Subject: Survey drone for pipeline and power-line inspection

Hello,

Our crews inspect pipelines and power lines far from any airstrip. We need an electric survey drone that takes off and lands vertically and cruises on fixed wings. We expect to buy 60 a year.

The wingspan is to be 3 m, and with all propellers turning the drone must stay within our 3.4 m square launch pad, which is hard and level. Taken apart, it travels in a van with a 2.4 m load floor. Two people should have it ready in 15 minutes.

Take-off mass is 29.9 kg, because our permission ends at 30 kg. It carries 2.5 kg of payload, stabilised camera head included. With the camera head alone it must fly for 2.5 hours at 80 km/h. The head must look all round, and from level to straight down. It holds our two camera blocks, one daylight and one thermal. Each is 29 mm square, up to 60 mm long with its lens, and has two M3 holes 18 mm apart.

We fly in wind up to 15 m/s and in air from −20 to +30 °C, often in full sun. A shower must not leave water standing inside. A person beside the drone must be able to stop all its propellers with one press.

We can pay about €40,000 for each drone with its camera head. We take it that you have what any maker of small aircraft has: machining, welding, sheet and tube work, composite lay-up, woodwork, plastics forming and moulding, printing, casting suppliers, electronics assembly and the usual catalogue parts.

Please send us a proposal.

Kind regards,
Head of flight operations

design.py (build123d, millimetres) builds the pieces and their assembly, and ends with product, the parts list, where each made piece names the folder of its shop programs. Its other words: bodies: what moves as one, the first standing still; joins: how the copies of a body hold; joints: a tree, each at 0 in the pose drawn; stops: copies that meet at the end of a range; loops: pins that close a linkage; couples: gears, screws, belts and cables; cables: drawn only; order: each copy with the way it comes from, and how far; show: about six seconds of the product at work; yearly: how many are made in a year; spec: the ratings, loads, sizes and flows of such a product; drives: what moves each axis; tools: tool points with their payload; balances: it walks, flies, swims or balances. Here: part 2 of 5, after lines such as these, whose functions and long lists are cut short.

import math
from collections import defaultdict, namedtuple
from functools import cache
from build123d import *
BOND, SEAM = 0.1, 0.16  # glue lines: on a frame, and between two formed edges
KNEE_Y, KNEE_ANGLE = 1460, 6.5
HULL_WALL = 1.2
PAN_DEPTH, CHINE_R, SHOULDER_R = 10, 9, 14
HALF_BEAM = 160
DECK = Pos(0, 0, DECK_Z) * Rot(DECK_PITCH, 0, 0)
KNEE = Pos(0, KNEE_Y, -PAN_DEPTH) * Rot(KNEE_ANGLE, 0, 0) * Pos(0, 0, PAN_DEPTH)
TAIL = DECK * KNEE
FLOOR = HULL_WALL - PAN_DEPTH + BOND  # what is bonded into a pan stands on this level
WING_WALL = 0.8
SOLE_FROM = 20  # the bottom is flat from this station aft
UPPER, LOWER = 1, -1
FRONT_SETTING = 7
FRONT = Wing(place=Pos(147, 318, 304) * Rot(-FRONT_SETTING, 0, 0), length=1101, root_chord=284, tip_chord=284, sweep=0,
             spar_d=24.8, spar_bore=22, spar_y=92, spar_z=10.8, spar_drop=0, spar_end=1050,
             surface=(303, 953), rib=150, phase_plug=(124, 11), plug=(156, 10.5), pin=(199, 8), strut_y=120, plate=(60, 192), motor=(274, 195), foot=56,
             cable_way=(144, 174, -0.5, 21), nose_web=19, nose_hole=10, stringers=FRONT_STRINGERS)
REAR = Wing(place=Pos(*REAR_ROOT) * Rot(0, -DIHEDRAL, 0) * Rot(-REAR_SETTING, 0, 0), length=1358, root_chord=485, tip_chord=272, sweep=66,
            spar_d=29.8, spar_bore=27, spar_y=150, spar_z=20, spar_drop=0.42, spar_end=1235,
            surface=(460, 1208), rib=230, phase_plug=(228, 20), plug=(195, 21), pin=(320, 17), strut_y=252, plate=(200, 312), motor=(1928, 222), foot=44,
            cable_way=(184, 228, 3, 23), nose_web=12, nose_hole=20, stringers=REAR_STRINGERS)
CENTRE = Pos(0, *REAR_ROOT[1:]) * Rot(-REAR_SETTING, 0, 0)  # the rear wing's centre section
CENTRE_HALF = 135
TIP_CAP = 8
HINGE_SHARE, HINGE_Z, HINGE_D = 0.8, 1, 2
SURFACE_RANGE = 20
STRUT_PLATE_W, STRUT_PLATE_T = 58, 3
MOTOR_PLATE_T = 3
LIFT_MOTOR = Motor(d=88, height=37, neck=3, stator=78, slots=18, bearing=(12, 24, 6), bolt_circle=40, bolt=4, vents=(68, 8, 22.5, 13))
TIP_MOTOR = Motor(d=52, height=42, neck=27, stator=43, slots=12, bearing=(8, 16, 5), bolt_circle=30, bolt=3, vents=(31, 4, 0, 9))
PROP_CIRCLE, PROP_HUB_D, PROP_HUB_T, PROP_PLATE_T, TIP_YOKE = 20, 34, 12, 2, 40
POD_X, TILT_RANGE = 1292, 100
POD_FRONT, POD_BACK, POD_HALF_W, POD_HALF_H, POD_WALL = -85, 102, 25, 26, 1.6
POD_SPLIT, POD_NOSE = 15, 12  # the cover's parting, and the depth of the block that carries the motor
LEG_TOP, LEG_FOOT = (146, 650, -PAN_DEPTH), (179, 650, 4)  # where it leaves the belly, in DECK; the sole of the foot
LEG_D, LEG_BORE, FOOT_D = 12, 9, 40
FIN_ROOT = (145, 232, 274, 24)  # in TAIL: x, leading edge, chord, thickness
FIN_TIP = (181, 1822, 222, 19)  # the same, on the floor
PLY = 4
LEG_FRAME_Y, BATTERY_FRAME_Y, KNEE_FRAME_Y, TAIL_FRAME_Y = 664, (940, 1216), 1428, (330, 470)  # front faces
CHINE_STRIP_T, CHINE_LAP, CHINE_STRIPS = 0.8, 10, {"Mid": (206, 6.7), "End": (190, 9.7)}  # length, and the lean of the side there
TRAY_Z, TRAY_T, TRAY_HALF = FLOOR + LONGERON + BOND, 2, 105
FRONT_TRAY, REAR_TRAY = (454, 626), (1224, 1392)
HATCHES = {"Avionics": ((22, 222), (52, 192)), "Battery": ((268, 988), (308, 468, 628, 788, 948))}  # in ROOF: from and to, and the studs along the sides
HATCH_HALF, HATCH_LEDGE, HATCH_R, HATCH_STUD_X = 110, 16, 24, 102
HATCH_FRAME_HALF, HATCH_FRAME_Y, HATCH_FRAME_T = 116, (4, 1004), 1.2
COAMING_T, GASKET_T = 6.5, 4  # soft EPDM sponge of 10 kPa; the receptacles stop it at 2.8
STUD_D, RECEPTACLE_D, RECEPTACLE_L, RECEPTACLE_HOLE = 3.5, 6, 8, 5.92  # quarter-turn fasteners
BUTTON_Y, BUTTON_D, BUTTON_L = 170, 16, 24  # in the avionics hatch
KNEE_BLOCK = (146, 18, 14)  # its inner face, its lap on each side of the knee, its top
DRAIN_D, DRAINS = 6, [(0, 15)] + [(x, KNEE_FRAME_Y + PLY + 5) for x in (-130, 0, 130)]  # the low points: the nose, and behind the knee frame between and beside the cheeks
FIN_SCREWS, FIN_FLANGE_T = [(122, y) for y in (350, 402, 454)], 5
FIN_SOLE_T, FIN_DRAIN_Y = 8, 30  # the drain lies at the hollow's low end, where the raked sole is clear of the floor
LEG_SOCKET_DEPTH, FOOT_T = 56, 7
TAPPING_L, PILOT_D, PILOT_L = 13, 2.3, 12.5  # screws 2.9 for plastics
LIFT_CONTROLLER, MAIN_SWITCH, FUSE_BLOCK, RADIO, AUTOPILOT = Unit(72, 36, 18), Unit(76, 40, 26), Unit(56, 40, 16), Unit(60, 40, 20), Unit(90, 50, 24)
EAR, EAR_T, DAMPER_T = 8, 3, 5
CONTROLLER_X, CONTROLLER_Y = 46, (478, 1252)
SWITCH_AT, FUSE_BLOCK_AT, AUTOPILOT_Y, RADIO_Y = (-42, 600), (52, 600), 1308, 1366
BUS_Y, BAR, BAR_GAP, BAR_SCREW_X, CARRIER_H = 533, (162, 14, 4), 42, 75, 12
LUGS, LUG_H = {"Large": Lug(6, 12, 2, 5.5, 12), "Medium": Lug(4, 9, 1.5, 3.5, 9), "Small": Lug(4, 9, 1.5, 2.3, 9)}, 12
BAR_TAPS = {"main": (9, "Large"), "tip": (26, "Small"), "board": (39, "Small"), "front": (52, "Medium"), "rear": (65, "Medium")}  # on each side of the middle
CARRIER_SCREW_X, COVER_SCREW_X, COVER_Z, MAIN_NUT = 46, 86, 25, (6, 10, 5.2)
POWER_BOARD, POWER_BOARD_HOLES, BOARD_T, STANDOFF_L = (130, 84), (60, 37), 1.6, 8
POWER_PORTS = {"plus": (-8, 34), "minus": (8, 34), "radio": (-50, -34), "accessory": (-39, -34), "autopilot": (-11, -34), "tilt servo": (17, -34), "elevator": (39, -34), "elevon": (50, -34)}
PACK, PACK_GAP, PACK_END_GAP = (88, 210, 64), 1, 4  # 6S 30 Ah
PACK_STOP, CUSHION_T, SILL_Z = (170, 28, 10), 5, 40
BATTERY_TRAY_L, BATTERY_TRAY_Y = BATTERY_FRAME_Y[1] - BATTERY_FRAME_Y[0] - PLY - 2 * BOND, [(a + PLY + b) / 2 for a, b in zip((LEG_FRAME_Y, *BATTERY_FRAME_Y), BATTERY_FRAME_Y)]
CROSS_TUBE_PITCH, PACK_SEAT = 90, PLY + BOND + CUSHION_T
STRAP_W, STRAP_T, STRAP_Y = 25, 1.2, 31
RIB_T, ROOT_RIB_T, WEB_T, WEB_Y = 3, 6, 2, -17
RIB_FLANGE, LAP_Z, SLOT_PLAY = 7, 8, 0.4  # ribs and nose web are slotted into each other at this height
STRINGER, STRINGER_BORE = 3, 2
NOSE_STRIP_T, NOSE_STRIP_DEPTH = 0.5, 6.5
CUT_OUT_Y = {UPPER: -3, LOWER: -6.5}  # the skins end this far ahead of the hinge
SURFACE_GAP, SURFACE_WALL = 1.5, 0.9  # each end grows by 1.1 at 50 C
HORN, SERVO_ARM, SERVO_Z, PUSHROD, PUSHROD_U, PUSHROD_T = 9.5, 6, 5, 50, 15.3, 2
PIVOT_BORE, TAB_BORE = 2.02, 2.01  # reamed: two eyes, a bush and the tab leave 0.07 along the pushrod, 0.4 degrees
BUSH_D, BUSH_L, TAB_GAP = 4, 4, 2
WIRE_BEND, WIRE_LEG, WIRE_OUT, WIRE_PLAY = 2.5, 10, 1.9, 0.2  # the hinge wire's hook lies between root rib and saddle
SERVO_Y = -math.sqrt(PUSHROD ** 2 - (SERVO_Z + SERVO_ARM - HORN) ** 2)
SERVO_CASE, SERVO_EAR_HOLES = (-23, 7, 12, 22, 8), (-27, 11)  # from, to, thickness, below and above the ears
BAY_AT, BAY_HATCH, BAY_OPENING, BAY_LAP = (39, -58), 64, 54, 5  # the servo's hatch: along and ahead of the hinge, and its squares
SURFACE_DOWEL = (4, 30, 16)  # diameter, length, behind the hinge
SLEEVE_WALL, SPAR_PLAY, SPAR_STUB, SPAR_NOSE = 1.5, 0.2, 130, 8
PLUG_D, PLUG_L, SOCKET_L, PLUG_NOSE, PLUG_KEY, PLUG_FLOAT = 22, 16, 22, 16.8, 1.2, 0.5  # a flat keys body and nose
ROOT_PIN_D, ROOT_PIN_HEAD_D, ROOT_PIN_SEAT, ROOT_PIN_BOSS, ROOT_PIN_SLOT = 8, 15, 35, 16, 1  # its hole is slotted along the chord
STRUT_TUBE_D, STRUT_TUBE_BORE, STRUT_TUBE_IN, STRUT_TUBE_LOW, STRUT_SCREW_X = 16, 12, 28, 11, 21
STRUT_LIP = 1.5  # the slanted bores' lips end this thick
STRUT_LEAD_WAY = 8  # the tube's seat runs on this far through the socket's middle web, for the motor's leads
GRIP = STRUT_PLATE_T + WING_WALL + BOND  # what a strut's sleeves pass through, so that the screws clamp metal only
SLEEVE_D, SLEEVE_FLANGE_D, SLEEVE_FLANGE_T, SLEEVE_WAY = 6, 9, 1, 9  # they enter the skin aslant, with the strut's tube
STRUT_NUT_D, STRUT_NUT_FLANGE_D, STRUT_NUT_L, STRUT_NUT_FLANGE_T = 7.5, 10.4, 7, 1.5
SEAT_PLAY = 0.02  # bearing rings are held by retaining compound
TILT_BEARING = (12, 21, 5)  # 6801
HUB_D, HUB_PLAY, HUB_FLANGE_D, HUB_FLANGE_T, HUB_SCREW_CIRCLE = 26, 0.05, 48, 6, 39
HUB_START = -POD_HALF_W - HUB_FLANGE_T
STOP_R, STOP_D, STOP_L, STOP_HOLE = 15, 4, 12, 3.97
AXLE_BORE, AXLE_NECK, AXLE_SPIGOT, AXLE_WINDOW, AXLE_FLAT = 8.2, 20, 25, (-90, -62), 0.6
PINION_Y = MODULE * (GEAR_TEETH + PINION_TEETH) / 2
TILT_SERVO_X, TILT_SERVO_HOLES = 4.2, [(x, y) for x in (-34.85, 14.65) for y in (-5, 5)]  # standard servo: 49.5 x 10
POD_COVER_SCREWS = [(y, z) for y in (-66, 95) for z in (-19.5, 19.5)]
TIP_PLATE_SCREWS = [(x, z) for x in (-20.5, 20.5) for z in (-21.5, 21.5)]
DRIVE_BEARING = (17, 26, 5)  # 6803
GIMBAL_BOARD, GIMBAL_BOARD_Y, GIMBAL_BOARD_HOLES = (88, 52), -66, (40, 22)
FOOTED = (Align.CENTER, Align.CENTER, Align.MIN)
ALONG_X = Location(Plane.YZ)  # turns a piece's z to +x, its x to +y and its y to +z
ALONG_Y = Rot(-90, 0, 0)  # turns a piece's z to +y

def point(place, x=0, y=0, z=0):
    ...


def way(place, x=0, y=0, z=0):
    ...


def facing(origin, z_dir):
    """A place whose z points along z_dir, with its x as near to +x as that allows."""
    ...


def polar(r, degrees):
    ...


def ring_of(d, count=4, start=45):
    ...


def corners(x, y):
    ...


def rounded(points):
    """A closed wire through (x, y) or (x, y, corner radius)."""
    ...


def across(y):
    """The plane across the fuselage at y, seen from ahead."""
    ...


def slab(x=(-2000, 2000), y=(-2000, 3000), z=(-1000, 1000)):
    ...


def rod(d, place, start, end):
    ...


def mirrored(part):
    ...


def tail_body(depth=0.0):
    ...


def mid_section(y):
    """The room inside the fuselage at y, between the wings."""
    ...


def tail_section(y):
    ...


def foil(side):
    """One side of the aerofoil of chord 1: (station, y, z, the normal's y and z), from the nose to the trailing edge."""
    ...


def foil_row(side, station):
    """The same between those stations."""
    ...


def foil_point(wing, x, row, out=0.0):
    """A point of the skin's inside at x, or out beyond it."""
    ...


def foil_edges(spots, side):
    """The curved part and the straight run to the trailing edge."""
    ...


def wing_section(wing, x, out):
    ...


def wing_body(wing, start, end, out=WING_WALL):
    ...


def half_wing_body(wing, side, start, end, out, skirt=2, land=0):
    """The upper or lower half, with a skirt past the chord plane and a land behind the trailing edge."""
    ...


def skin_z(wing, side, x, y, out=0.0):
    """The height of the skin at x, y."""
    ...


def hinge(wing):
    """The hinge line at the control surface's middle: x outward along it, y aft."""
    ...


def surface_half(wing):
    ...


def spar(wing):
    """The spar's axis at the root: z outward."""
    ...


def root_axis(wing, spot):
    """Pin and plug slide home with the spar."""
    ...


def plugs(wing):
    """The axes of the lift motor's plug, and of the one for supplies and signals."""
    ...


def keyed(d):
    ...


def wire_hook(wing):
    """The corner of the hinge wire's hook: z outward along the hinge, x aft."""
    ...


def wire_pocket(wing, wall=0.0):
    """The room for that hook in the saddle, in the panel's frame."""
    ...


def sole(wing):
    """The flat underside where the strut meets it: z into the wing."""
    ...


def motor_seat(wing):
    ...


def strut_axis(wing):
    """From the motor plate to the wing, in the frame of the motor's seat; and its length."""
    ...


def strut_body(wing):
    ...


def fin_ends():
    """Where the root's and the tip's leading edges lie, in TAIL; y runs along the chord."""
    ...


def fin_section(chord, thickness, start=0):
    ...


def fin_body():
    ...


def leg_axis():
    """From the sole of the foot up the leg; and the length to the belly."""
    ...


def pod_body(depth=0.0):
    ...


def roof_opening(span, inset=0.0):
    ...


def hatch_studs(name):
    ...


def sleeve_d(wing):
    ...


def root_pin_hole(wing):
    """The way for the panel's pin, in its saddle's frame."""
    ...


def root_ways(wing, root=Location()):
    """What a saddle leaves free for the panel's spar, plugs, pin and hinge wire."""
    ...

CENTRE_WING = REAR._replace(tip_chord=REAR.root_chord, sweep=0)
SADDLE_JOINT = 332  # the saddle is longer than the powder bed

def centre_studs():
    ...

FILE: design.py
@cache
def rear_saddle():
    """Closes the centre section, carries its skin, and takes the panel's pin and plugs."""
    root = CENTRE.inverse() * REAR.place
    bosses = ((root * spar(REAR), sleeve_d(REAR) + 5, 26), *((root * axis, PLUG_D + 5, 18) for axis in plugs(REAR).values()), (root_pin_hole(REAR), ROOT_PIN_BOSS, ROOT_PIN_SEAT))
    studs = [place * Pos(0, 0, -WING_WALL - BOND) for place in centre_studs() if place.position.X > 0]
    with BuildPart() as saddle:
        add(wing_body(CENTRE_WING, CENTRE_HALF + 0.3, CENTRE_HALF + 20))
        add(wing_body(CENTRE_WING, CENTRE_HALF - 17, CENTRE_HALF + 1, -0.04))
        add(wing_body(CENTRE_WING, CENTRE_HALF - 18, CENTRE_HALF + 3.5, -2.5), mode=Mode.SUBTRACT)
        add([rod(d, place, -length, 1) for place, d, length in bosses] + [rod(RECEPTACLE_D + 5, place, -RECEPTACLE_L, -1) for place in studs] + [root * wire_pocket(REAR, 1.2)])
        split(bisect_by=Plane(root * ALONG_X), keep=Keep.BOTTOM)
        add(CENTRE.inverse() * TAIL * tail_body(-BOND), mode=Mode.SUBTRACT)
        add(root_ways(REAR, root) + [rod(RECEPTACLE_D + BOND, place, -RECEPTACLE_L - 1, 1) for place in studs], mode=Mode.SUBTRACT)
        add(slab((0, CENTRE_HALF - 1), (SADDLE_JOINT, SADDLE_JOINT + 100), (-20, 4)), mode=Mode.SUBTRACT)
    return saddle.part


def make_left_rear_saddle():
    return rear_saddle() & slab(y=(-1, SADDLE_JOINT))


def make_right_rear_saddle():
    return mirrored(make_left_rear_saddle())


def make_left_saddle_tail():
    return rear_saddle() & slab(y=(SADDLE_JOINT + BOND, REAR.root_chord + 1))


def make_right_saddle_tail():
    return mirrored(make_left_saddle_tail())


def make_centre_skin():
    with BuildPart() as skin:
        add(half_wing_body(CENTRE_WING, UPPER, -CENTRE_HALF, CENTRE_HALF, WING_WALL))
        add(half_wing_body(CENTRE_WING, UPPER, -CENTRE_HALF - 1, CENTRE_HALF + 1, 0, 3, 5), mode=Mode.SUBTRACT)
        split(bisect_by=Plane.XY)
        add([rod(STUD_D + 0.2, place, -3, 3) for place in centre_studs()], mode=Mode.SUBTRACT)
    return skin.part


def make_hatch_coaming():
    """Sinks the hatch frame, so that the hatches lie flush."""
    with BuildPart() as coaming:
        with BuildSketch():
            with Locations((0, sum(HATCH_FRAME_Y) / 2)):
                RectangleRounded(2 * HATCH_FRAME_HALF, HATCH_FRAME_Y[1] - HATCH_FRAME_Y[0], 10)
            add([roof_opening(span) for span, _ in HATCHES.values()], mode=Mode.SUBTRACT)
        extrude(amount=COAMING_T)
    return coaming.part


def make_hatch_frame():
    """The gaskets' ledge; with the coaming it is also the fuselage's upper chord."""
    with BuildPart() as frame:
        with BuildSketch():
            with Locations((0, sum(HATCH_FRAME_Y) / 2)):
                RectangleRounded(2 * HATCH_FRAME_HALF, HATCH_FRAME_Y[1] - HATCH_FRAME_Y[0], 10)
            for name, (span, _) in HATCHES.items():
                add(roof_opening(span, HATCH_LEDGE), mode=Mode.SUBTRACT)
                with Locations(*hatch_studs(name)):
                    Circle(RECEPTACLE_HOLE / 2, mode=Mode.SUBTRACT)
        extrude(amount=HATCH_FRAME_T)
    return frame.part


def hatch(name, thickness, stud_hole, rim=False, button=False):
    with BuildPart() as lid:
        with BuildSketch():
            add(roof_opening(HATCHES[name][0], 0.5))
            if rim:
                add(roof_opening(HATCHES[name][0], HATCH_LEDGE), mode=Mode.SUBTRACT)
            if button:
                with Locations((0, BUTTON_Y)):
                    Circle(BUTTON_D / 2 + 0.15, mode=Mode.SUBTRACT)
            with Locations(*hatch_studs(name)):
                Circle(stud_hole / 2, mode=Mode.SUBTRACT)
        extrude(amount=thickness)
    return lid.part


def make_avionics_hatch():
    return hatch("Avionics", HULL_WALL, STUD_D + 0.4, button=True)


def make_battery_hatch():
    return hatch("Battery", HULL_WALL, STUD_D + 0.4)


def make_avionics_hatch_rim():
    return hatch("Avionics", PLY, RECEPTACLE_D + 0.8, rim=True)


def make_battery_hatch_rim():
    """Keeps the gasket squeezed between the studs."""
    return hatch("Battery", PLY, RECEPTACLE_D + 0.8, rim=True)


def make_avionics_gasket():
    return hatch("Avionics", GASKET_T, RECEPTACLE_D, rim=True)


def make_battery_gasket():
    return hatch("Battery", GASKET_T, RECEPTACLE_D, rim=True)


def chine_strip(length, lean):
    """Bonded into the pan, it leads the shell home and backs the seam. Its origin is on the seam, outside."""
    def flank(depth):
        r = CHINE_R - depth
        centre, top = Vector(-CHINE_R, CHINE_R - PAN_DEPTH), Vector(-depth - CHINE_LAP * math.tan(math.radians(lean)), CHINE_LAP)
        return [centre + Vector(polar(r, angle)) for angle in (-70, -35, 0)] + [Vector(-depth, 0), top]

    outside, inside = flank(HULL_WALL + BOND), flank(HULL_WALL + BOND + CHINE_STRIP_T)
    with BuildPart() as strip:
        with BuildSketch(Plane.XZ):
            with BuildLine():
                ThreePointArc(*outside[:3])
                Polyline(*outside[2:], *inside[:1:-1])
                ThreePointArc(*inside[:3])
                Line(inside[0], outside[0])
            make_face()
        extrude(amount=length / 2, both=True)
    return strip.part


def make_mid_chine_strip():
    return chine_strip(*CHINE_STRIPS["Mid"])


def make_end_chine_strip():
    return chine_strip(*CHINE_STRIPS["End"])


def make_left_knee_block():
    """Bonded behind the corner where the four shells meet."""
    x, lap, top = KNEE_BLOCK
    with BuildPart() as block:
        extrude(across(KNEE_Y) * Face(mid_section(KNEE_Y)), amount=lap, dir=(0, -1, 0))
        add(KNEE * slab(y=(0, 2 * lap)), mode=Mode.SUBTRACT)
        add(KNEE * Solid.make_loft([across(y) * tail_section(max(y, 0)) for y in (-1, lap)], ruled=True))
        add(slab((x, HALF_BEAM), z=(FLOOR, top)), mode=Mode.INTERSECT)
    return block.part


def make_right_knee_block():
    return mirrored(make_left_knee_block())


def make_left_leg_socket():
    axis, length = leg_axis()
    axis = DECK.inverse() * axis * Pos(0, 0, length)
    x, y, _ = LEG_TOP
    with BuildPart() as socket:
        add(rod(LEG_D + 7, axis, -5, LEG_SOCKET_DEPTH + 4))
        with BuildSketch(across(LEG_FRAME_Y - BOND)):
            add(Face(rounded([(x - 8, FLOOR), (x + 10, FLOOR), (x - 2, 52), (x - 20, 52)])))
        extrude(amount=LEG_FRAME_Y - y - 2)
        with Locations((x - 7, y - 4, FLOOR)):
            Box(40, 2 * (LEG_FRAME_Y - BOND - y + 4), 3, align=FOOTED)
        extrude(across(LEG_FRAME_Y) * Face(mid_section(y - 24)), amount=60, dir=(0, -1, 0), mode=Mode.INTERSECT)
        add(rod(LEG_D + 2 * BOND, axis, -8, LEG_SOCKET_DEPTH), mode=Mode.SUBTRACT)
    return socket.part


def make_right_leg_socket():
    return mirrored(make_left_leg_socket())


def make_foot():
    with BuildPart() as foot:
        Cylinder(FOOT_D / 2, FOOT_T, align=FOOTED)
        fillet(foot.edges().filter_by(GeomType.CIRCLE), 3)
        with Locations((0, 0, FOOT_T)):  # the spigot is bonded into the leg
            Cylinder(LEG_BORE / 2 - BOND, 20, align=FOOTED)
        chamfer(foot.edges().group_by(Axis.Z)[-1], 0.6)
    return foot.part


def make_left_fin():
    """Ventral fin and rear foot; the tip is solid."""
    root, tip = fin_ends()
    wall, (x, first), last = 1.3, FIN_SCREWS[0], FIN_SCREWS[-1][1]
    room = [place * fin_section(size[2] * 0.86, size[3] - 2 * wall - 0.6, size[2] * 0.012) for place, size in ((root, FIN_ROOT), (tip, FIN_TIP))]
    with BuildPart() as fin:
        add(fin_body())
        with BuildSketch(Plane.XY.offset(-PAN_DEPTH)):
            add(Face(rounded([(x - 8, first - 12, 7), (FIN_ROOT[0], first - 40), (FIN_ROOT[0] - 4, last + 22), (x - 8, last + 12, 7)])))
            with Locations(*FIN_SCREWS):
                Circle(2.25, mode=Mode.SUBTRACT)
        extrude(amount=-FIN_FLANGE_T)
        add(Solid.make_loft(room, ruled=True).split(Plane(tip).offset(FIN_SOLE_T)).split(Plane(root).offset(-FIN_FLANGE_T), Keep.BOTTOM), mode=Mode.SUBTRACT)
        add([rod(8, root * Pos(0, FIN_ROOT[2] * share, 0), -FIN_FLANGE_T - 2, 1) for share in (0.22, 0.45)], mode=Mode.SUBTRACT)  # the powder leaves here
        add(rod(DRAIN_D, tip * Pos(0, FIN_DRAIN_Y), -1, FIN_SOLE_T + 1), mode=Mode.SUBTRACT)  # for the rain that runs in at the root
    return fin.part


def make_right_fin():
    return mirrored(make_left_fin())


def make_fin_rail():
    start, end = TAIL_FRAME_Y[0] + PLY + BOND, TAIL_FRAME_Y[1] - BOND
    with BuildPart() as rail:
        with Locations((0, (start + end) / 2, 0)):
            Box(30, end - start, 2.5, align=FOOTED)
            Box(3, end - start, 26, align=FOOTED)
        with Locations(*[(0, y, 0) for y in (start + 1.5, end - 1.5)]):
            Box(30, 3, 26, align=FOOTED)
        with Locations(*[(0, y, 0) for _, y in FIN_SCREWS]):
            Cylinder(5.5, 14, align=FOOTED)
            Cylinder(2.5, 11, align=FOOTED, mode=Mode.SUBTRACT)
    return rail.part


# ================================================================ Trays and electrics
def ear_holes(unit, x, y):
    return [(x + s * (unit.length + EAR) / 2, y) for s in (1, -1)]


def tray(span, clinched, windows):
    with BuildPart() as plate:
        with BuildSketch():
            with Locations((0, sum(span) / 2)):
                RectangleRounded(2 * TRAY_HALF, span[1] - span[0], 6)
            for x, y, w, h in windows:
                with Locations((x, y)):
                    RectangleRounded(w, h, 6, mode=Mode.SUBTRACT)
            with Locations(*clinched):
                Circle(2.1, mode=Mode.SUBTRACT)  # M3 clinch nuts
        extrude(amount=TRAY_T)
    return plate.part


def controller_holes(y):
    return ear_holes(LIFT_CONTROLLER, CONTROLLER_X, y) + ear_holes(LIFT_CONTROLLER, -CONTROLLER_X, y)


def carrier_holes():
    return [(x, BUS_Y) for x in (-CARRIER_SCREW_X, CARRIER_SCREW_X)]


TRAY_NUTS = {"Front tray": controller_holes(CONTROLLER_Y[0]) + carrier_holes() + ear_holes(MAIN_SWITCH, *SWITCH_AT) + ear_holes(FUSE_BLOCK, *FUSE_BLOCK_AT),
             "Rear tray": controller_holes(CONTROLLER_Y[1]) + ear_holes(RADIO, CONTROLLER_X, RADIO_Y) + ear_holes(RADIO, -CONTROLLER_X, RADIO_Y)}


def make_front_tray():
    return tray(FRONT_TRAY, TRAY_NUTS["Front tray"], [(0, BUS_Y, 76, 54), (-73, BUS_Y, 38, 54), (73, BUS_Y, 38, 54), (*SWITCH_AT, 64, 30), (*FUSE_BLOCK_AT, 46, 30)])


def make_rear_tray():
    return tray(REAR_TRAY, TRAY_NUTS["Rear tray"], [(-71, AUTOPILOT_Y, 42, 60), (71, AUTOPILOT_Y, 42, 60), (-CONTROLLER_X, RADIO_Y, 48, 30), (CONTROLLER_X, RADIO_Y, 48, 30)])


def battery_floor(half_width, thickness, strap_slots=False):
    with BuildPart() as plate:
        with BuildSketch():
            Rectangle(2 * half_width, BATTERY_TRAY_L)
            with Locations(*corners(PACK[0] / 2, CROSS_TUBE_PITCH / 2)):
                RectangleRounded(54, CROSS_TUBE_PITCH - 24, 14, mode=Mode.SUBTRACT)
            if strap_slots:
                with Locations(*corners(PACK[0] + 2.4, STRAP_Y)):
                    RectangleRounded(4, STRAP_W + 3, 1.5, mode=Mode.SUBTRACT)
        extrude(amount=thickness)
    return plate.part


def make_battery_tray():
    """Three cross tubes under it carry the packs to the longerons."""
    return battery_floor(TRAY_HALF, PLY, strap_slots=True)


def make_battery_cushion():
    return battery_floor(PACK[0], CUSHION_T)


def make_battery_stop():
    return cuboid(PACK_STOP)


def bar_taps(*kinds):
    return [(s * x, 0) for x, kind in BAR_TAPS.values() if kind in kinds for s in (1, -1)]


def make_bus_bar():
    with BuildPart() as bar:
        with BuildSketch():
            RectangleRounded(*BAR[:2], 3)
            with GridLocations(2 * BAR_SCREW_X, 1, 2, 1):
                Circle(1.6, mode=Mode.SUBTRACT)
            with Locations(*bar_taps("Large")):
                Circle(3.2, mode=Mode.SUBTRACT)  # bolted through
            with Locations(*bar_taps("Medium", "Small")):
                Circle(2, mode=Mode.SUBTRACT)  # M4
        extrude(amount=BAR[2])
    return bar.part


MAIN_NUTS, BUS_COVER_SCREWS = corners(BAR_TAPS["main"][0], BAR_GAP / 2), corners(COVER_SCREW_X, BAR_GAP / 2)


def make_bus_carrier():
    length = 2 * COVER_SCREW_X + 8
    with BuildPart() as carrier:
        with BuildSketch():
            RectangleRounded(length, BAR_GAP + BAR[1] + 4, 5)
            with Locations(*corners(CARRIER_SCREW_X, BAR_GAP / 4 + 4)):
                RectangleRounded(42, 16, 4, mode=Mode.SUBTRACT)
        extrude(amount=EAR_T)
        for spots_, r, height in ((corners(BAR_SCREW_X, BAR_GAP / 2), 4.5, CARRIER_H), (MAIN_NUTS, 8, CARRIER_H), (BUS_COVER_SCREWS, 3.8, COVER_Z)):
            with Locations(*spots_):
                Cylinder(r, height, align=FOOTED)
        Box(length, 2, CARRIER_H + BAR[2] + LUG_H, align=FOOTED)  # keeps plus and minus apart
        with Locations(*[(x, 0, EAR_T) for x, _ in carrier_holes()]):
            Cylinder(4, CARRIER_H + BAR[2] + LUG_H, align=FOOTED, mode=Mode.SUBTRACT)
            Hole(1.7, EAR_T)
        with Locations(*[(*p, CARRIER_H) for p in corners(BAR_SCREW_X, BAR_GAP / 2)]):
            Hole(PILOT_D / 2, CARRIER_H - 2)
        with Locations(*[(*p, COVER_Z) for p in BUS_COVER_SCREWS]):
            Hole(PILOT_D / 2, TAPPING_L)
        with Locations(*[(*p, CARRIER_H) for p in MAIN_NUTS]):
            Hole(3.3, CARRIER_H - 2)
        with BuildSketch(Plane.XY.offset(CARRIER_H)):
            with Locations(*MAIN_NUTS):
                RegularPolygon(MAIN_NUT[1] / 2 + 0.15, 6, major_radius=False)
        extrude(amount=-MAIN_NUT[2] - BOND, mode=Mode.SUBTRACT)
    return carrier.part


def make_bus_cover():
    with BuildPart() as cover:
        with BuildSketch():
            RectangleRounded(2 * COVER_SCREW_X + 9, BAR[1] - 2, 3)
            with GridLocations(2 * COVER_SCREW_X, 1, 2, 1):
                Circle(1.6, mode=Mode.SUBTRACT)
        extrude(amount=HULL_WALL)
    return cover.part


def board(size, holes, wires=()):
    with BuildPart() as bare:
        with BuildSketch():
            RectangleRounded(*size, 3)
            with Locations(*corners(*holes)):
                Circle(1.6, mode=Mode.SUBTRACT)
            for spot in wires:
                with Locations(spot):
                    Circle(0.85, mode=Mode.SUBTRACT)
        extrude(amount=BOARD_T)
    return bare.part


def make_power_board():
    return board(POWER_BOARD, POWER_BOARD_HOLES, [POWER_PORTS["plus"], POWER_PORTS["minus"]])


def make_gimbal_board():
    return board(GIMBAL_BOARD, GIMBAL_BOARD_HOLES)


def make_autopilot_damper():
    with BuildPart() as pad:
        with BuildSketch():
            RectangleRounded(AUTOPILOT.length - 6, AUTOPILOT.width - 6, 5)
        extrude(amount=DAMPER_T)
    return pad.part


# ================================================================ Wing panels
def cut_out(wing, side):
    """The room for the control surface in one skin, in the panel's frame."""
    half, front = surface_half(wing), CUT_OUT_Y[side]
    return Pos(0, 0, -HINGE_Z) * hinge(wing) * Face(rounded([(-half, front, 1.6), (half, front, 1.6), (half, 150), (-half, 150)]))


def servo_opening(wing):
    """The hole for the servo's hatch in the lower skin, in the panel's frame."""
    half = BAY_HATCH / 2 + 0.4
    return Pos(0, 0, -HINGE_Z) * hinge(wing) * Pos(*BAY_AT) * Face(rounded([(*p, 5.4) for p in corners(half, half)]))


def servo_bay(wing):
    """The hatch's middle on the outside of the lower skin: z into the wing."""
    up, at, along = way(sole(wing), z=1), point(hinge(wing), *BAY_AT), way(hinge(wing), x=1)
    at += Vector(0, 0, (sole(wing).position - at).dot(up) / up.Z)
    return Location(Plane(at, x_dir=along - up * along.dot(up), z_dir=up))


BAY_SCREWS = corners(BAY_OPENING / 2, BAY_OPENING / 2)


def make_servo_hatch():
    with BuildPart() as lid:
        with BuildSketch():
            RectangleRounded(BAY_HATCH, BAY_HATCH, 5)
            with Locations(*BAY_SCREWS):
                Circle(1.25, mode=Mode.SUBTRACT)
        extrude(amount=WING_WALL)
    return lid.part


def make_servo_hatch_frame():
    with BuildPart() as frame:
        with BuildSketch():
            RectangleRounded(BAY_HATCH + 2 * BAY_LAP, BAY_HATCH + 2 * BAY_LAP, 8)
            Rectangle(BAY_OPENING, BAY_OPENING, mode=Mode.SUBTRACT)
        extrude(amount=2.4)
        with Locations(*BAY_SCREWS):
            Cylinder(3, 6, align=FOOTED)
            Hole(0.875, 6)
    return frame.part


def strut_screws(wing):
    return [sole(wing) * Pos(x, y - wing.strut_y, 0) for x in (-STRUT_SCREW_X, STRUT_SCREW_X) for y in (wing.plate[0] + 8, wing.plate[1] - 8)]


def strut_in_wing(wing):
    """The strut's axis where it enters the wing, in the panel's frame."""
    axis, length = strut_axis(wing)
    return wing.place.inverse() * motor_seat(wing) * axis * Pos(0, 0, length)


def strut_slot(wing):
    with BuildSketch() as slot:
        with Locations(tuple(sole(wing).position)[:2]):
            SlotOverall(2.4 * STRUT_TUBE_D, STRUT_TUBE_D + 3, rotation=90)
    return slot.sketch


def wing_skin(wing, side):
    end = wing.length - TIP_CAP - 0.2
    with BuildPart() as skin:
        add(half_wing_body(wing, side, 0.3, end, WING_WALL))
        add(half_wing_body(wing, side, -1, end + 1, 0, 3, 5), mode=Mode.SUBTRACT)
        split(bisect_by=Plane.XY.offset(side * SEAM / 2), keep=Keep.TOP if side == UPPER else Keep.BOTTOM)
        extrude(cut_out(wing, side), amount=60, both=True, mode=Mode.SUBTRACT)
        if side == LOWER:
            extrude(strut_slot(wing), amount=-30, mode=Mode.SUBTRACT)
            extrude(servo_opening(wing), amount=30, both=True, mode=Mode.SUBTRACT)
            add([rod(SLEEVE_WAY, place * Rot(0, 0, 45), -3, 3) for place in strut_screws(wing)], mode=Mode.SUBTRACT)
    return skin.part


def make_left_front_upper_skin():
    return wing_skin(FRONT, UPPER)


def make_left_front_lower_skin():
    return wing_skin(FRONT, LOWER)


def make_left_rear_upper_skin():
    return wing_skin(REAR, UPPER)


def make_left_rear_lower_skin():
    return wing_skin(REAR, LOWER)


def make_right_front_upper_skin():
    return mirrored(make_left_front_upper_skin())


def make_right_front_lower_skin():
    return mirrored(make_left_front_lower_skin())


def make_right_rear_upper_skin():
    return mirrored(make_left_rear_upper_skin())


def make_right_rear_lower_skin():
    return mirrored(make_left_rear_lower_skin())


def nose_place(wing):
    """The middle of the leading edge, inside the skins: x outward along it, z forward."""
    a, b = (foil_point(wing, x, foil(UPPER)[0]) for x in (ROOT_RIB_T + 1, wing.length - TIP_CAP - 9))
    return Location(Plane((a + b) / 2, x_dir=b - a, z_dir=(b - a).cross(Vector(0, 0, 1)))), math.floor((b - a).length / 2)


def nose_strip(wing):
    """The joggle on which both skins lap at the leading edge."""
    place, half = nose_place(wing)
    with BuildPart() as strip:
        add(place.inverse() * wing_body(wing, 0, wing.length, -BOND) & slab((-half, half), z=(-NOSE_STRIP_DEPTH, 5)))
        add(place.inverse() * wing_body(wing, 0, wing.length, -BOND - NOSE_STRIP_T), mode=Mode.SUBTRACT)
    return strip.part


def make_front_nose_strip():
    return nose_strip(FRONT)


def make_left_rear_nose_strip():
    return nose_strip(REAR)


def make_right_rear_nose_strip():
    return mirrored(make_left_rear_nose_strip())


def stringer_place(wing, stringer):
    """Its inner end: z outward along it, y toward its skin."""
    row = foil_row(stringer.side, stringer.station)
    a, b = (foil_point(wing, x, row, -BOND - STRINGER / 2) for x in (stringer.start, wing.length))
    return Location(Plane(a, x_dir=Vector(0, *row[3:]).cross(b - a), z_dir=b - a))


def stringers_through(wing, which):
    """The stringers that lie in a rib, each with its place where it crosses the rib's middle."""
    rib_plane = rib_place(wing, which)
    runs = ((stringer, stringer_place(wing, stringer)) for stringer in wing.stringers)
    runs = ((stringer, place, (rib_plane.position - place.position).dot(way(rib_plane, z=1)) / way(place, z=1).dot(way(rib_plane, z=1))) for stringer, place in runs)
    return {stringer: place * Pos(0, 0, run) for stringer, place, run in runs if 0 < run < stringer.length + RIB_T / 2}


RIBS = ("root", "bay", "inner", "servo", "middle", "outer")


def rib_place(wing, which):
    """A rib's middle plane: x aft, y up. All but the root rib stand square to the hinge, with their origin on its line."""
    half = surface_half(wing) + RIB_T / 2
    if which == "root":
        return Pos(ROOT_RIB_T / 2, 0, 0) * ALONG_X
    return hinge(wing) * Pos({"bay": wing.rib - sum(wing.surface) / 2, "inner": -half, "servo": 0, "middle": half / 2, "outer": half}[which], 0, 0) * ALONG_X


def crossing(place, a, b):
    """Where the line from a to b meets the place's XY plane, in that plane."""
    a, b = (point(place.inverse(), *p) for p in (a, b))
    return a + (b - a) * (a.Z / (a.Z - b.Z))

def rib(wing, which):
    place, short = rib_place(wing, which), which in ("servo", "middle")
    on_rib = lambda row, out=-BOND: crossing(place, *(foil_point(wing, x, row, out) for x in (0, wing.length)))
    on_axis = lambda axis: tuple(crossing(place, axis.position, point(axis, z=100)))[:2]
    top, bottom = ({row[0]: on_rib(row, -SEAM if which == "root" else -BOND) for row in foil(side)} for side in (UPPER, LOWER))
    tail = top[100].X - 13
    for spots, last in ((top, 76), (bottom, SOLE_FROM)):
        spots[100] += (spots[last] - spots[100]) * (13 / (spots[100].X - spots[last].X))
    outline = Wire([*foil_edges(list(top.values()), UPPER), Edge.make_line(top[100], bottom[100]), *foil_edges(list(bottom.values()), LOWER)])
    spar_at = on_axis(spar(wing))
    start, end = spar_at[0] + wing.spar_d / 2 + 5, SERVO_Y + SERVO_EAR_HOLES[0] - 7 if which == "servo" else top[60].X + (0 if short else 14)
    roof = lambda x: next(a.Y + (b.Y - a.Y) * (x - a.X) / (b.X - a.X) for a, b in zip(list(top.values()), list(top.values())[1:]) if x <= b.X) - RIB_FLANGE
    floor = lambda x: bottom[SOLE_FROM].Y + (bottom[100].Y - bottom[SOLE_FROM].Y) * (x - bottom[SOLE_FROM].X) / (tail - bottom[SOLE_FROM].X) + RIB_FLANGE
    window = lambda a, b: Face(rounded([(a, floor(a), 3), (b, floor(b), 3), (b, roof(b), 3), (a, roof(a), 3)]))
    with BuildPart() as plate:
        with BuildSketch():
            add(Face(outline))
            with Locations(spar_at):
                Circle(wing.spar_d / 2 + (0.25 if wing.sweep and which != "root" else BOND), mode=Mode.SUBTRACT)
            with Locations(tuple((top[wing.nose_hole] + bottom[wing.nose_hole]) / 2)[:2]):
                Circle((top[wing.nose_hole].Y - bottom[wing.nose_hole].Y) * 0.3, mode=Mode.SUBTRACT)
            with Locations((on_rib(foil_row(UPPER, wing.nose_web), 0).X, LAP_Z - place.position.Z)):
                Rectangle(WEB_T + SLOT_PLAY, 60, align=(Align.CENTER, Align.MIN), mode=Mode.SUBTRACT)
            for through in stringers_through(wing, which).values():
                with Locations(Location(tuple(point(place.inverse() * through))[:2], math.degrees(math.atan2(*tuple(way(place.inverse() * through, y=1))[1::-1])))):
                    with Locations((-STRINGER / 2 - BOND, 0)):
                        Rectangle(2 * STRINGER, STRINGER + SLOT_PLAY, align=(Align.MIN, Align.CENTER), mode=Mode.SUBTRACT)
            if which == "root":
                add([Pos(*on_axis(axis)) * keyed(PLUG_D + BOND) for axis in plugs(wing).values()], mode=Mode.SUBTRACT)
                for axis, d in ((root_axis(wing, wing.pin), ROOT_PIN_D + BOND), (wire_hook(wing), HINGE_D + 0.6)):
                    with Locations(on_axis(axis)):
                        Circle(d / 2, mode=Mode.SUBTRACT)
                if wing is REAR:
                    add([window(wing.phase_plug[0] + 19, wing.pin[0] - 16), window(wing.pin[0] + 16, top[76].X)], mode=Mode.SUBTRACT)
            else:
                with Locations((top[2.5].X, 0)):  # room for the nose strip
                    Rectangle(60, 100, align=(Align.MAX, Align.CENTER), mode=Mode.SUBTRACT)
                add(window(start, end), mode=Mode.SUBTRACT)  # cable way
                if short:
                    with Locations((WEB_Y - WEB_T / 2 - BOND, 0)):
                        Rectangle(200, 100, align=(Align.MIN, Align.CENTER), mode=Mode.SUBTRACT)
                if which == "servo":
                    add(Face(rounded([(WEB_Y - 4, -2.5), (3.4, -2.5, 2.4), (3.4, 3.4, 3), (WEB_Y - 4, 5)])))  # the middle hinge's tab
                    with Locations((SERVO_Y, SERVO_Z)):
                        with Locations((sum(SERVO_CASE[:2]) / 2, 0)):
                            Rectangle(SERVO_CASE[1] - SERVO_CASE[0] + 0.4, SERVO_CASE[2] + 0.4, mode=Mode.SUBTRACT)
                        with Locations(*[(x, 0) for x in SERVO_EAR_HOLES]):
                            Circle(1, mode=Mode.SUBTRACT)  # M2
                Circle((TAB_BORE if which == "servo" else HINGE_D + 0.1) / 2, mode=Mode.SUBTRACT)
        extrude(amount=(ROOT_RIB_T if which == "root" else RIB_T) / 2, both=True)
    return plate.part


def make_front_root_rib():
    return rib(FRONT, "root")


def make_front_rib():
    return rib(FRONT, "inner")


def make_front_servo_rib():
    return rib(FRONT, "servo")


def make_front_middle_rib():
    return rib(FRONT, "middle")


def make_rear_root_rib():
    return rib(REAR, "root")


def make_rear_bay_rib():
    return rib(REAR, "bay")


def make_rear_inner_rib():
    return rib(REAR, "inner")


def make_rear_servo_rib():
    return rib(REAR, "servo")


def make_rear_middle_rib():
    return rib(REAR, "middle")


def make_rear_outer_rib():
    return rib(REAR, "outer")


def nose_web_place(wing):
    """Upright along its station, from the root: x outward, y up."""
    a, b = (Vector(*tuple(foil_point(wing, x, foil_row(UPPER, wing.nose_web)))[:2]) for x in (0, wing.length))
    return Location(Plane(a, x_dir=b - a, z_dir=(b - a).cross(Vector(0, 0, 1))))


def nose_web(wing):
    """Closes the nose to a box. Its notches set each rib's station, and its edges the rib's angle."""
    place, end = nose_web_place(wing), wing.length - TIP_CAP - 9
    edge = lambda side, u, out: foil_point(wing, u, foil_row(side, wing.nose_web), out).Z
    stations = [crossing(place, point(rib_place(wing, which)), point(rib_place(wing, which), x=-100)).X for which in RIBS]
    with BuildPart() as strip:
        with BuildSketch():
            Polygon(*[(u, edge(side, u, -0.25 if side == UPPER else -0.15)) for side, u in ((LOWER, 0.3), (LOWER, end), (UPPER, end), (UPPER, 0.3))], align=None)
            for which, u in zip(RIBS, stations):
                with Locations((u, LAP_Z + BOND)):
                    Rectangle((ROOT_RIB_T if which == "root" else RIB_T) + SLOT_PLAY, 60, align=(Align.CENTER, Align.MAX), mode=Mode.SUBTRACT)
            for a, b in zip(stations, stations[1:] + [end]):
                count = round((b - a) / 60)
                pitch = (b - a - 10) / count
                for u in (a + 5 + (k + 0.5) * pitch for k in range(count)):
                    high, low = (edge(side, u, -6) for side in (UPPER, LOWER))
                    with Locations((u, (high + low) / 2)):
                        SlotOverall(pitch - 8, high - low, mode=Mode.SUBTRACT)
        extrude(amount=WEB_T / 2, both=True)
    return strip.part


def make_front_nose_web():
    return nose_web(FRONT)


def make_rear_nose_web():
    return nose_web(REAR)


def hinge_heights(wing, u, y, out):
    """Top and bottom of the wing at u along the hinge and y behind it, from the hinge's level."""
    at = point(hinge(wing), u, y)
    return [skin_z(wing, side, at.X, at.Y, out) - HINGE_Z for side in (UPPER, LOWER)]


def web(wing):
    """Closes the wing ahead of the control surface."""
    half = surface_half(wing) - BOND
    (top0, bottom0), (top1, bottom1) = (hinge_heights(wing, u, WEB_Y + WEB_T / 2, -BOND) for u in (-half, half))
    with BuildPart() as strip:
        with BuildSketch():
            Polygon((-half, bottom0), (half, bottom1), (half, top1), (-half, top0), align=None)
            with Locations((0, 5)):
                Rectangle(RIB_T + 2 * BOND, 20, align=(Align.CENTER, Align.MAX), mode=Mode.SUBTRACT)
            with Locations((PUSHROD_U, HORN + 0.2)):
                RectangleRounded(5, 9, 1.5, mode=Mode.SUBTRACT)
        extrude(amount=WEB_T / 2, both=True)
    return strip.part


def make_front_web():
    return web(FRONT)


def make_rear_web():
    return web(REAR)


def surface_section(wing, u, hollow=False):
    """The control surface across its hinge. Its nose is an arc about the hinge, which runs under the upper skin."""
    top, bottom = hinge_heights(wing, u, 0, WING_WALL)
    tail = crossing(hinge(wing) * Pos(u, 0, 0) * ALONG_X, *(foil_point(wing, x, foil(UPPER)[-1]) for x in (0, wing.length))).X
    tail_top, tail_bottom = WING_WALL - HINGE_Z, -WING_WALL - HINGE_Z
    slope = math.degrees(math.atan2(top - tail_top, tail))
    r, low, at = top * math.cos(math.radians(slope)), -bottom, Plane.YZ.offset(u)
    crest, brow = polar(r, 90 - slope), polar(r, 94 + SURFACE_RANGE)
    if hollow:
        w, share = SURFACE_WALL, 1 - 8 / tail
        return at * rounded([(0, bottom + w), (tail * share, bottom + (tail_bottom - bottom) * share + w), (tail * share, top + (tail_top - top) * share - w),
                             (crest[0], crest[1] - w), (brow[0] + 1.2, brow[1] - 0.7), (w - low, -0.4)])
    return at * Wire([Edge.make_line((0, bottom), (tail, tail_bottom)), Edge.make_line((tail, tail_bottom), (tail, tail_top)), Edge.make_line((tail, tail_top), crest),
                      Edge.make_three_point_arc(crest, (0, r), brow), Edge.make_line(brow, (-low, 0)), Edge.make_three_point_arc((-low, 0), polar(low, 225), (0, bottom))])


def bush_seats(wing, sense):
    """The mouths of the seats at both ends of a surface's half; the bushes are bonded in on the hinge wire."""
    return [facing((sense * u, 0, 0), (sense * out, 0, 0)) for u, out in ((TAB_GAP, -1), (surface_half(wing) - SURFACE_GAP, 1))]


def surface(wing, outer):
    """Half of a control surface; the outer one has the horn inside its nose."""
    sense, end = 1 if outer else -1, surface_half(wing) - SURFACE_GAP
    stretch = lambda a, b, hollow=False: Solid.make_loft([surface_section(wing, sense * u, hollow) for u in (a, b)], ruled=True)
    dowel_d, _, dowel_y = SURFACE_DOWEL
    with BuildPart() as half:
        add(stretch(BOND / 2, end))
        add([stretch(24 if outer else 16, end / 2 - 1.5, True), stretch(end / 2 + 1.5, end - BUSH_L - 2, True)], mode=Mode.SUBTRACT)
        add(rod(HINGE_D + 0.3, ALONG_X, -end - 1, end + 1), mode=Mode.SUBTRACT)
        add(rod(dowel_d + BOND, Pos(0, dowel_y, 3) * ALONG_X, -end - 1, end + 1), mode=Mode.SUBTRACT)  # takes the dowel, and lets the powder out
        add(slab((-TAB_GAP, TAB_GAP), (-20, 5.5), (-10, 30)), mode=Mode.SUBTRACT)  # round the middle hinge
        add([rod(BUSH_D + BOND / 2, place, -BUSH_L, 1) for place in bush_seats(wing, sense)], mode=Mode.SUBTRACT)
        if outer:
            add(slab((PUSHROD_U - 1.3, PUSHROD_U + 1.3), (-20, 4), (2.5, 30)), mode=Mode.SUBTRACT)
            add(rod(2.05, Pos(0, 0, HORN) * ALONG_X, 0, PUSHROD_U + 5), mode=Mode.SUBTRACT)  # the horn pin is bonded in
    return half.part


def make_left_inner_elevator():
    return surface(FRONT, False)


def make_left_outer_elevator():
    return surface(FRONT, True)


def make_left_inner_elevon():
    return surface(REAR, False)


def make_left_outer_elevon():
    return surface(REAR, True)


def make_right_inner_elevator():
    return mirrored(make_left_inner_elevator())


def make_right_outer_elevator():
    return mirrored(make_left_outer_elevator())


def make_right_inner_elevon():
    return mirrored(make_left_inner_elevon())


def make_right_outer_elevon():
    return mirrored(make_left_outer_elevon())


HINGE_BUSH = [(PIVOT_BORE, -BUSH_L), (BUSH_D, -BUSH_L, 0.3), (BUSH_D, 0), (PIVOT_BORE, 0)]


def make_hinge_bush():
    return turned(HINGE_BUSH)


def hinge_wire_length(wing):
    return math.ceil((hinge(wing).position - wire_hook(wing).position).length + surface_half(wing) + RIB_T + 5)


def hinge_wire(wing):
    """It is drawn out by its hook at the root, once the panel is off."""
    with BuildPart() as wire:
        with BuildLine() as path:
            FilletPolyline((0, 0, hinge_wire_length(wing)), (0, 0, 0), (-WIRE_LEG, 0, 0), radius=WIRE_BEND)
        with BuildSketch(Plane.XY.offset(hinge_wire_length(wing))):
            Circle(HINGE_D / 2)
        sweep(path=path.line)
    return wire.part


def make_elevator_hinge_wire():
    return hinge_wire(FRONT)


def make_elevon_hinge_wire():
    return hinge_wire(REAR)


def make_pushrod():
    with BuildPart() as link:
        with BuildSketch():
            with Locations((PUSHROD / 2, 0)):
                Rectangle(PUSHROD, 3.6)
            with Locations((0, 0), (PUSHROD, 0)):
                Circle(2.7)
                Circle(PIVOT_BORE / 2, mode=Mode.SUBTRACT)
        extrude(amount=PUSHROD_T / 2, both=True)
    return link.part


def strut_socket(wing):
    """Takes the strut's tube and nuts, and hands their load to the spar. The upper stringers clock it, and the lower ones set its station."""
    x, half, axis = sole(wing).position.X, STRUT_PLATE_W / 2, strut_in_wing(wing)
    start, end = min(wing.plate[0], wing.spar_y - 22), wing.plate[1]
    ahead, behind, low, high = wing.cable_way
    window, seat = [(ahead, low, 4), (behind, low, 4), (behind, high, 4), (ahead, high, 4)], WING_WALL + BOND + STRUT_NUT_L
    room = (STRINGER + SLOT_PLAY) / 2
    with BuildPart() as socket:
        add([slab((u - 1.2, u + 1.2), (start, end), (-30, 60)) for u in (x - half + 1.2, x, x + half - 1.2)])
        extrude(Plane.YZ.offset(x) * Face(rounded(window)), amount=half + 1, both=True, mode=Mode.SUBTRACT)
        add(slab((x - half, x + half), (end - 2, end), (-30, 60)))
        add(sole(wing) * slab((-half - 2, half + 2), (start - wing.strut_y - 2, end - wing.strut_y + 2), (-1, 3)))
        add([rod(wing.spar_d + 4.5, spar(wing), x - half - 1, x + half + 1), rod(STRUT_TUBE_D + 6, axis, -25, STRUT_TUBE_IN)])
        add([rod(STRUT_NUT_D + 6, place, 0, seat) for place in strut_screws(wing)])
        add(wing_body(wing, x - half, x + half, -BOND) & slab(y=(start, end)), mode=Mode.INTERSECT)
        add([rod(wing.spar_d + 2 * BOND, spar(wing), x - 40, x + 40), rod(STRUT_TUBE_D + 0.3, axis, -30, STRUT_TUBE_IN + STRUT_LEAD_WAY)], mode=Mode.SUBTRACT)
        add([rod(STRUT_NUT_D + 2 * BOND, place, -1, seat + 1) for place in strut_screws(wing)], mode=Mode.SUBTRACT)
        add([stringer_place(wing, s) * slab((-room, room), (-STRINGER / 2 - BOND, STRINGER), (0, s.length)) for s in wing.stringers if s.side == UPPER], mode=Mode.SUBTRACT)
    return socket.part


def make_left_front_strut_socket():
    return strut_socket(FRONT)


def make_left_rear_strut_socket():
    return strut_socket(REAR)


def make_right_front_strut_socket():
    return mirrored(make_left_front_strut_socket())


def make_right_rear_strut_socket():
    return mirrored(make_left_rear_strut_socket())


def tip_cap(wing):
    seam = wing.length - TIP_CAP
    with BuildPart() as cap:
        add(wing_body(wing, seam, wing.length))
        extrude(Face(wing_section(wing, seam, -BOND)), amount=8, dir=(-1, 0, 0))
        add(wing_body(wing, seam - 9, wing.length - 2, -1.5), mode=Mode.SUBTRACT)
    return cap.part


TIP_BUTTON, TIP_BUTTON_PAD = Pos(REAR.length - 1.5, 187, 11) * ALONG_X, 2.5  # the stop button's seat, sunk so that it lies flush; what its nut clamps


def make_left_rear_tip_cap():
    with BuildPart() as cap:
        add(tip_cap(REAR))
        add(rod(BUTTON_D + 8, TIP_BUTTON, -TIP_BUTTON_PAD, 0))
        add([rod(BUTTON_D + 2.6, TIP_BUTTON, 0, 3), rod(BUTTON_D + 0.3, TIP_BUTTON, -TIP_BUTTON_PAD - 1, 1)], mode=Mode.SUBTRACT)
    return cap.part


def make_right_rear_tip_cap():
    return mirrored(make_left_rear_tip_cap())


def make_left_front_tip_cap():
    """Its boss carries the tilt axle; the ends of the arc slot are the pod's hard stops."""
    axis, face = spar(FRONT), POD_X + HUB_START - 1 - FRONT.place.position.X
    with BuildPart() as cap:
        add(tip_cap(FRONT))
        add([rod(AXLE_NECK + 6, axis, FRONT.length - TIP_CAP - 8, FRONT.length - 1), rod(2 * STOP_R + 8, axis, FRONT.length - 1, face)])
        add(rod(AXLE_NECK + BOND, axis, FRONT.length - 30, face), mode=Mode.SUBTRACT)
        with BuildSketch(Plane(axis).offset(face)):
            SlotArc(Edge.make_circle(STOP_R, start_angle=FRONT_SETTING - TILT_RANGE + 0.5, end_angle=FRONT_SETTING - 0.5), STOP_D + 0.4)
        extrude(amount=-9, mode=Mode.SUBTRACT)
    return cap.part


def make_right_front_tip_cap():
    return mirrored(make_left_front_tip_cap())


def turned(profile):
    """A round piece from its half section: (diameter, z) or (diameter, z, chamfer)."""
    spots, outline = [Vector(p[0] / 2, p[1]) for p in profile], []
    for k, p in enumerate(spots):
        cut = profile[k][2] if len(profile[k]) > 2 else 0
        outline += [p + (q - p).normalized() * cut for q in (spots[k - 1], spots[(k + 1) % len(spots)])] if cut else [p]
    with BuildPart() as piece:
        with BuildSketch(Plane.XZ):
            make_face(Wire.make_polygon(outline).edges())
        revolve(axis=Axis.Z)
    return piece.part


ROOT_PIN_END, ROOT_PIN_RELIEF, ROOT_PIN_HEAD = -ROOT_PIN_SEAT - 10.5, -ROOT_PIN_SEAT - 1.5, ROOT_RIB_T + BOND  # M6 from its end to the relief
ROOT_PIN = [(0, ROOT_PIN_END + 1), (2, ROOT_PIN_END), (6, ROOT_PIN_END, 0.7), (6, ROOT_PIN_RELIEF), (4.6, ROOT_PIN_RELIEF), (4.6, 1 - ROOT_PIN_SEAT), (ROOT_PIN_D, 1 - ROOT_PIN_SEAT, 0.8),
            (ROOT_PIN_D, ROOT_PIN_HEAD), (ROOT_PIN_HEAD_D, ROOT_PIN_HEAD), (ROOT_PIN_HEAD_D, ROOT_PIN_HEAD + 2), (0, ROOT_PIN_HEAD + 2)]


def make_root_pin():
    return turned(ROOT_PIN)


def spar_nose(wing):
    """Leads the spar into its sleeve from 3 mm aside."""
    bore = wing.spar_bore - 2 * BOND
    return turned([(bore - 8, -SPAR_NOSE), (wing.spar_d - 6, -SPAR_NOSE), (wing.spar_d - 0.4, 0), (bore, 0), (bore, 10, 0.5), (bore - 3, 10), (bore - 3, 0)])


def make_front_spar_nose():
    return spar_nose(FRONT)


def make_rear_spar_nose():
    return spar_nose(REAR)


# ================================================================ Lift units
def lip_relief(mouth, inward, outward, d):
    """A hole square to the face, which cuts back the sharp lip of a bore of diameter d that runs slanting inward from its mouth."""
    slant, r = math.radians(inward.get_angle(-outward)), d / 2 - 2 * BOND
    depth = STRUT_LIP + (d / 2 / math.cos(slant) - r) / math.tan(slant)
    return rod(2 * r, facing(mouth + inward * (depth / math.cos(slant)), outward), 0, depth + 1)


def strut(wing):
    axis, length = strut_axis(wing)
    to_seat = motor_seat(wing).inverse() * wing.place
    seat_d, lead_d, up = STRUT_TUBE_D + 2 * BOND, STRUT_TUBE_BORE - 2, way(axis, z=1)
    with BuildPart() as fairing:
        add(strut_body(wing))
        add([rod(seat_d, axis, strut_tube_span(wing)[0], length + 30), rod(lead_d, axis, -20, length)], mode=Mode.SUBTRACT)
        add([lip_relief(point(axis, z=length), -up, way(to_seat * sole(wing), z=1), seat_d), lip_relief(axis.position, up, Vector(0, 0, -1), lead_d)], mode=Mode.SUBTRACT)
        add([rod(SLEEVE_D + 2 * BOND, to_seat * place, -STRUT_PLATE_T - 1, 1) for place in strut_screws(wing)], mode=Mode.SUBTRACT)
        with Locations((0, 0, GRIP + 20)):
            with Locations(*ring_of(LIFT_MOTOR.bolt_circle)):
                CounterBoreHole(SLEEVE_D / 2 + BOND, SLEEVE_FLANGE_D / 2 + BOND, 20, GRIP + 20)
    return fairing.part


def strut_tube_span(wing):
    axis, length = strut_axis(wing)
    start = STRUT_TUBE_LOW / way(axis, z=1).Z
    return start, start + math.floor(length + STRUT_TUBE_IN - start)


def make_front_strut():
    return strut(FRONT)


def make_left_rear_strut():
    return strut(REAR)


def make_right_rear_strut():
    return mirrored(make_left_rear_strut())


STRUT_SLEEVE = [(4.3, -GRIP), (SLEEVE_D, -GRIP, 0.2), (SLEEVE_D, 0), (SLEEVE_FLANGE_D, 0), (SLEEVE_FLANGE_D, SLEEVE_FLANGE_T, 0.2), (4.3, SLEEVE_FLANGE_T)]


def make_strut_sleeve():
    return turned(STRUT_SLEEVE)


def strut_nut(bore):
    return [(bore, -STRUT_NUT_L), (STRUT_NUT_D, -STRUT_NUT_L, 0.3), (STRUT_NUT_D, 0), (STRUT_NUT_FLANGE_D, 0), (STRUT_NUT_FLANGE_D, STRUT_NUT_FLANGE_T, 0.2), (bore, STRUT_NUT_FLANGE_T)]


def make_strut_nut():
    return turned(strut_nut(4))  # M4


def vent_spots(motor):
    return ring_of(*motor.vents[:3])


def make_lift_motor_plate():
    with BuildPart() as plate:
        with BuildSketch():
            Circle(LIFT_MOTOR.d / 2)
            SlotOverall(54, 12, rotation=90, mode=Mode.SUBTRACT)  # the leads
            with Locations(*ring_of(LIFT_MOTOR.bolt_circle)):
                Circle(2.25, mode=Mode.SUBTRACT)
            with Locations(*vent_spots(LIFT_MOTOR)):  # over the motor's vents
                Circle(LIFT_MOTOR.vents[3] / 2, mode=Mode.SUBTRACT)
        extrude(amount=MOTOR_PLATE_T)
    return plate.part


def make_propeller_plate():
    with BuildPart() as plate:
        with BuildSketch():
            Circle(PROP_HUB_D / 2)
            Circle(3, mode=Mode.SUBTRACT)
            with Locations(*ring_of(PROP_CIRCLE)):
                Circle(1.6, mode=Mode.SUBTRACT)
        extrude(amount=PROP_PLATE_T)
    return plate.part


# ================================================================ Tip pods
HUB_SCREWS = ring_of(HUB_SCREW_CIRCLE, 3, 180)
TILT_SERVO_AT = Pos(TILT_SERVO_X, PINION_Y, 0) * ALONG_X * Rot(0, 0, 180)
POD_SEAT = -POD_HALF_W + 3  # the hub's screws bear on this face


def make_pod():
    """The same on both sides, turned over. The hub's seat and the servo's four pilots come from one jig, and set the gears' centres."""
    inner = POD_WALL - POD_HALF_W
    with BuildPart() as pod:
        add(pod_body())
        add([pod_body(POD_WALL) & slab(y=(POD_FRONT + POD_NOSE, 200)), slab((POD_SPLIT, 60), (POD_FRONT + POD_NOSE, 200))], mode=Mode.SUBTRACT)
        add([rod(HUB_FLANGE_D - 1, ALONG_X, inner - 1, POD_SEAT), rod(HUB_D + 6, ALONG_X, inner - 1, TILT_SERVO_X)])
        for y in (PINION_Y - 15.3, PINION_Y + 34.85):  # posts under the servo's ears
            add(slab((inner - 1, TILT_SERVO_X), (y - 4.2 * (y > PINION_Y) - 2 * (y < PINION_Y), y + 4.8), (-9, 9)))
        add([slab((inner - 1, POD_SPLIT), (y - 4, y + 5.6 if y > 0 else y + 4), sorted((z - math.copysign(4, z), math.copysign(POD_HALF_H - 1.2, z)))) for y, z in POD_COVER_SCREWS])
        add([rod(HUB_D + HUB_PLAY, ALONG_X, -POD_HALF_W - 1, POD_SPLIT), slab((inner, 0), (PINION_Y - 10.5, PINION_Y), (-10.5, 10.5))], mode=Mode.SUBTRACT)
        add([rod(3.4, ALONG_X * Pos(*p), -POD_HALF_W - 1, POD_SEAT + 1) for p in HUB_SCREWS], mode=Mode.SUBTRACT)
        add([rod(PILOT_D, TILT_SERVO_AT * Pos(*p), -PILOT_L, 1) for p in TILT_SERVO_HOLES] + [rod(PILOT_D, ALONG_X * Pos(*p), POD_SPLIT - PILOT_L, POD_SPLIT + 1) for p in POD_COVER_SCREWS], mode=Mode.SUBTRACT)
        with BuildSketch(across(POD_FRONT)):
            Circle(20.5)
        extrude(amount=-POD_NOSE - 0.01, mode=Mode.SUBTRACT)
        add([rod(4, Pos(x, POD_FRONT, z) * ALONG_Y, -1, 8) for x, z in TIP_PLATE_SCREWS], mode=Mode.SUBTRACT)
        with BuildSketch(across(POD_BACK)):  # the cooling air leaves here
            with Locations((-5, -8), (-5, 0), (-5, 8)):
                SlotOverall(26, 3.5)
        extrude(amount=3, mode=Mode.SUBTRACT)
    return pod.part


def make_pod_cover():
    with BuildPart() as cover:
        add(pod_body() & slab((POD_SPLIT, 60), (POD_FRONT + POD_NOSE + 0.2, 200)))
        add(pod_body(POD_WALL), mode=Mode.SUBTRACT)
        add([rod(10.4, ALONG_X * Pos(*p), POD_SPLIT, POD_HALF_W - 1) for p in POD_COVER_SCREWS])
        with Locations(ALONG_X * Pos(0, 0, POD_HALF_W)):
            with Locations(*POD_COVER_SCREWS):
                CounterBoreHole(1.6, 3.1, POD_HALF_W - POD_SPLIT - 3, POD_HALF_W - POD_SPLIT)
    return cover.part


def make_tip_motor_plate():
    with BuildPart() as plate:
        with BuildSketch():
            RectangleRounded(2 * POD_HALF_W, 2 * POD_HALF_H, 3)
            with Locations(*TIP_PLATE_SCREWS, *ring_of(TIP_MOTOR.bolt_circle)):
                Circle(1.6, mode=Mode.SUBTRACT)
            with Locations((0, 0), *vent_spots(TIP_MOTOR)):  # the shaft's end; the leads and the cooling air come through the motor's vents
                Circle(TIP_MOTOR.vents[3] / 2, mode=Mode.SUBTRACT)
        extrude(amount=MOTOR_PLATE_T)
    return plate.part


TILT_SEAT, DRIVE_SEAT = TILT_BEARING[1] + SEAT_PLAY, DRIVE_BEARING[1] + SEAT_PLAY
TILT_HUB = [(TILT_SEAT, HUB_START, 0.3), (HUB_FLANGE_D, HUB_START, 0.5), (HUB_FLANGE_D, -POD_HALF_W, 0.3), (HUB_D, -POD_HALF_W), (HUB_D, POD_SPLIT, 0.5), (TILT_SEAT, POD_SPLIT, 0.3),
            (TILT_SEAT, POD_SPLIT - TILT_BEARING[2]), (19, POD_SPLIT - TILT_BEARING[2]), (19, HUB_START + TILT_BEARING[2]), (TILT_SEAT, HUB_START + TILT_BEARING[2])]


def make_tilt_hub():
    with BuildPart() as hub:
        add(turned(TILT_HUB))
        with Locations(*HUB_SCREWS):
            Hole(1.5, 40)
        with Locations((STOP_R, 0, HUB_START)):
            Cylinder(STOP_HOLE / 2, HUB_FLANGE_T, align=FOOTED, mode=Mode.SUBTRACT)
    return hub.part


JOURNAL_D, FLAT_START = TILT_BEARING[0] - SEAT_PLAY, POD_SPLIT - 0.3
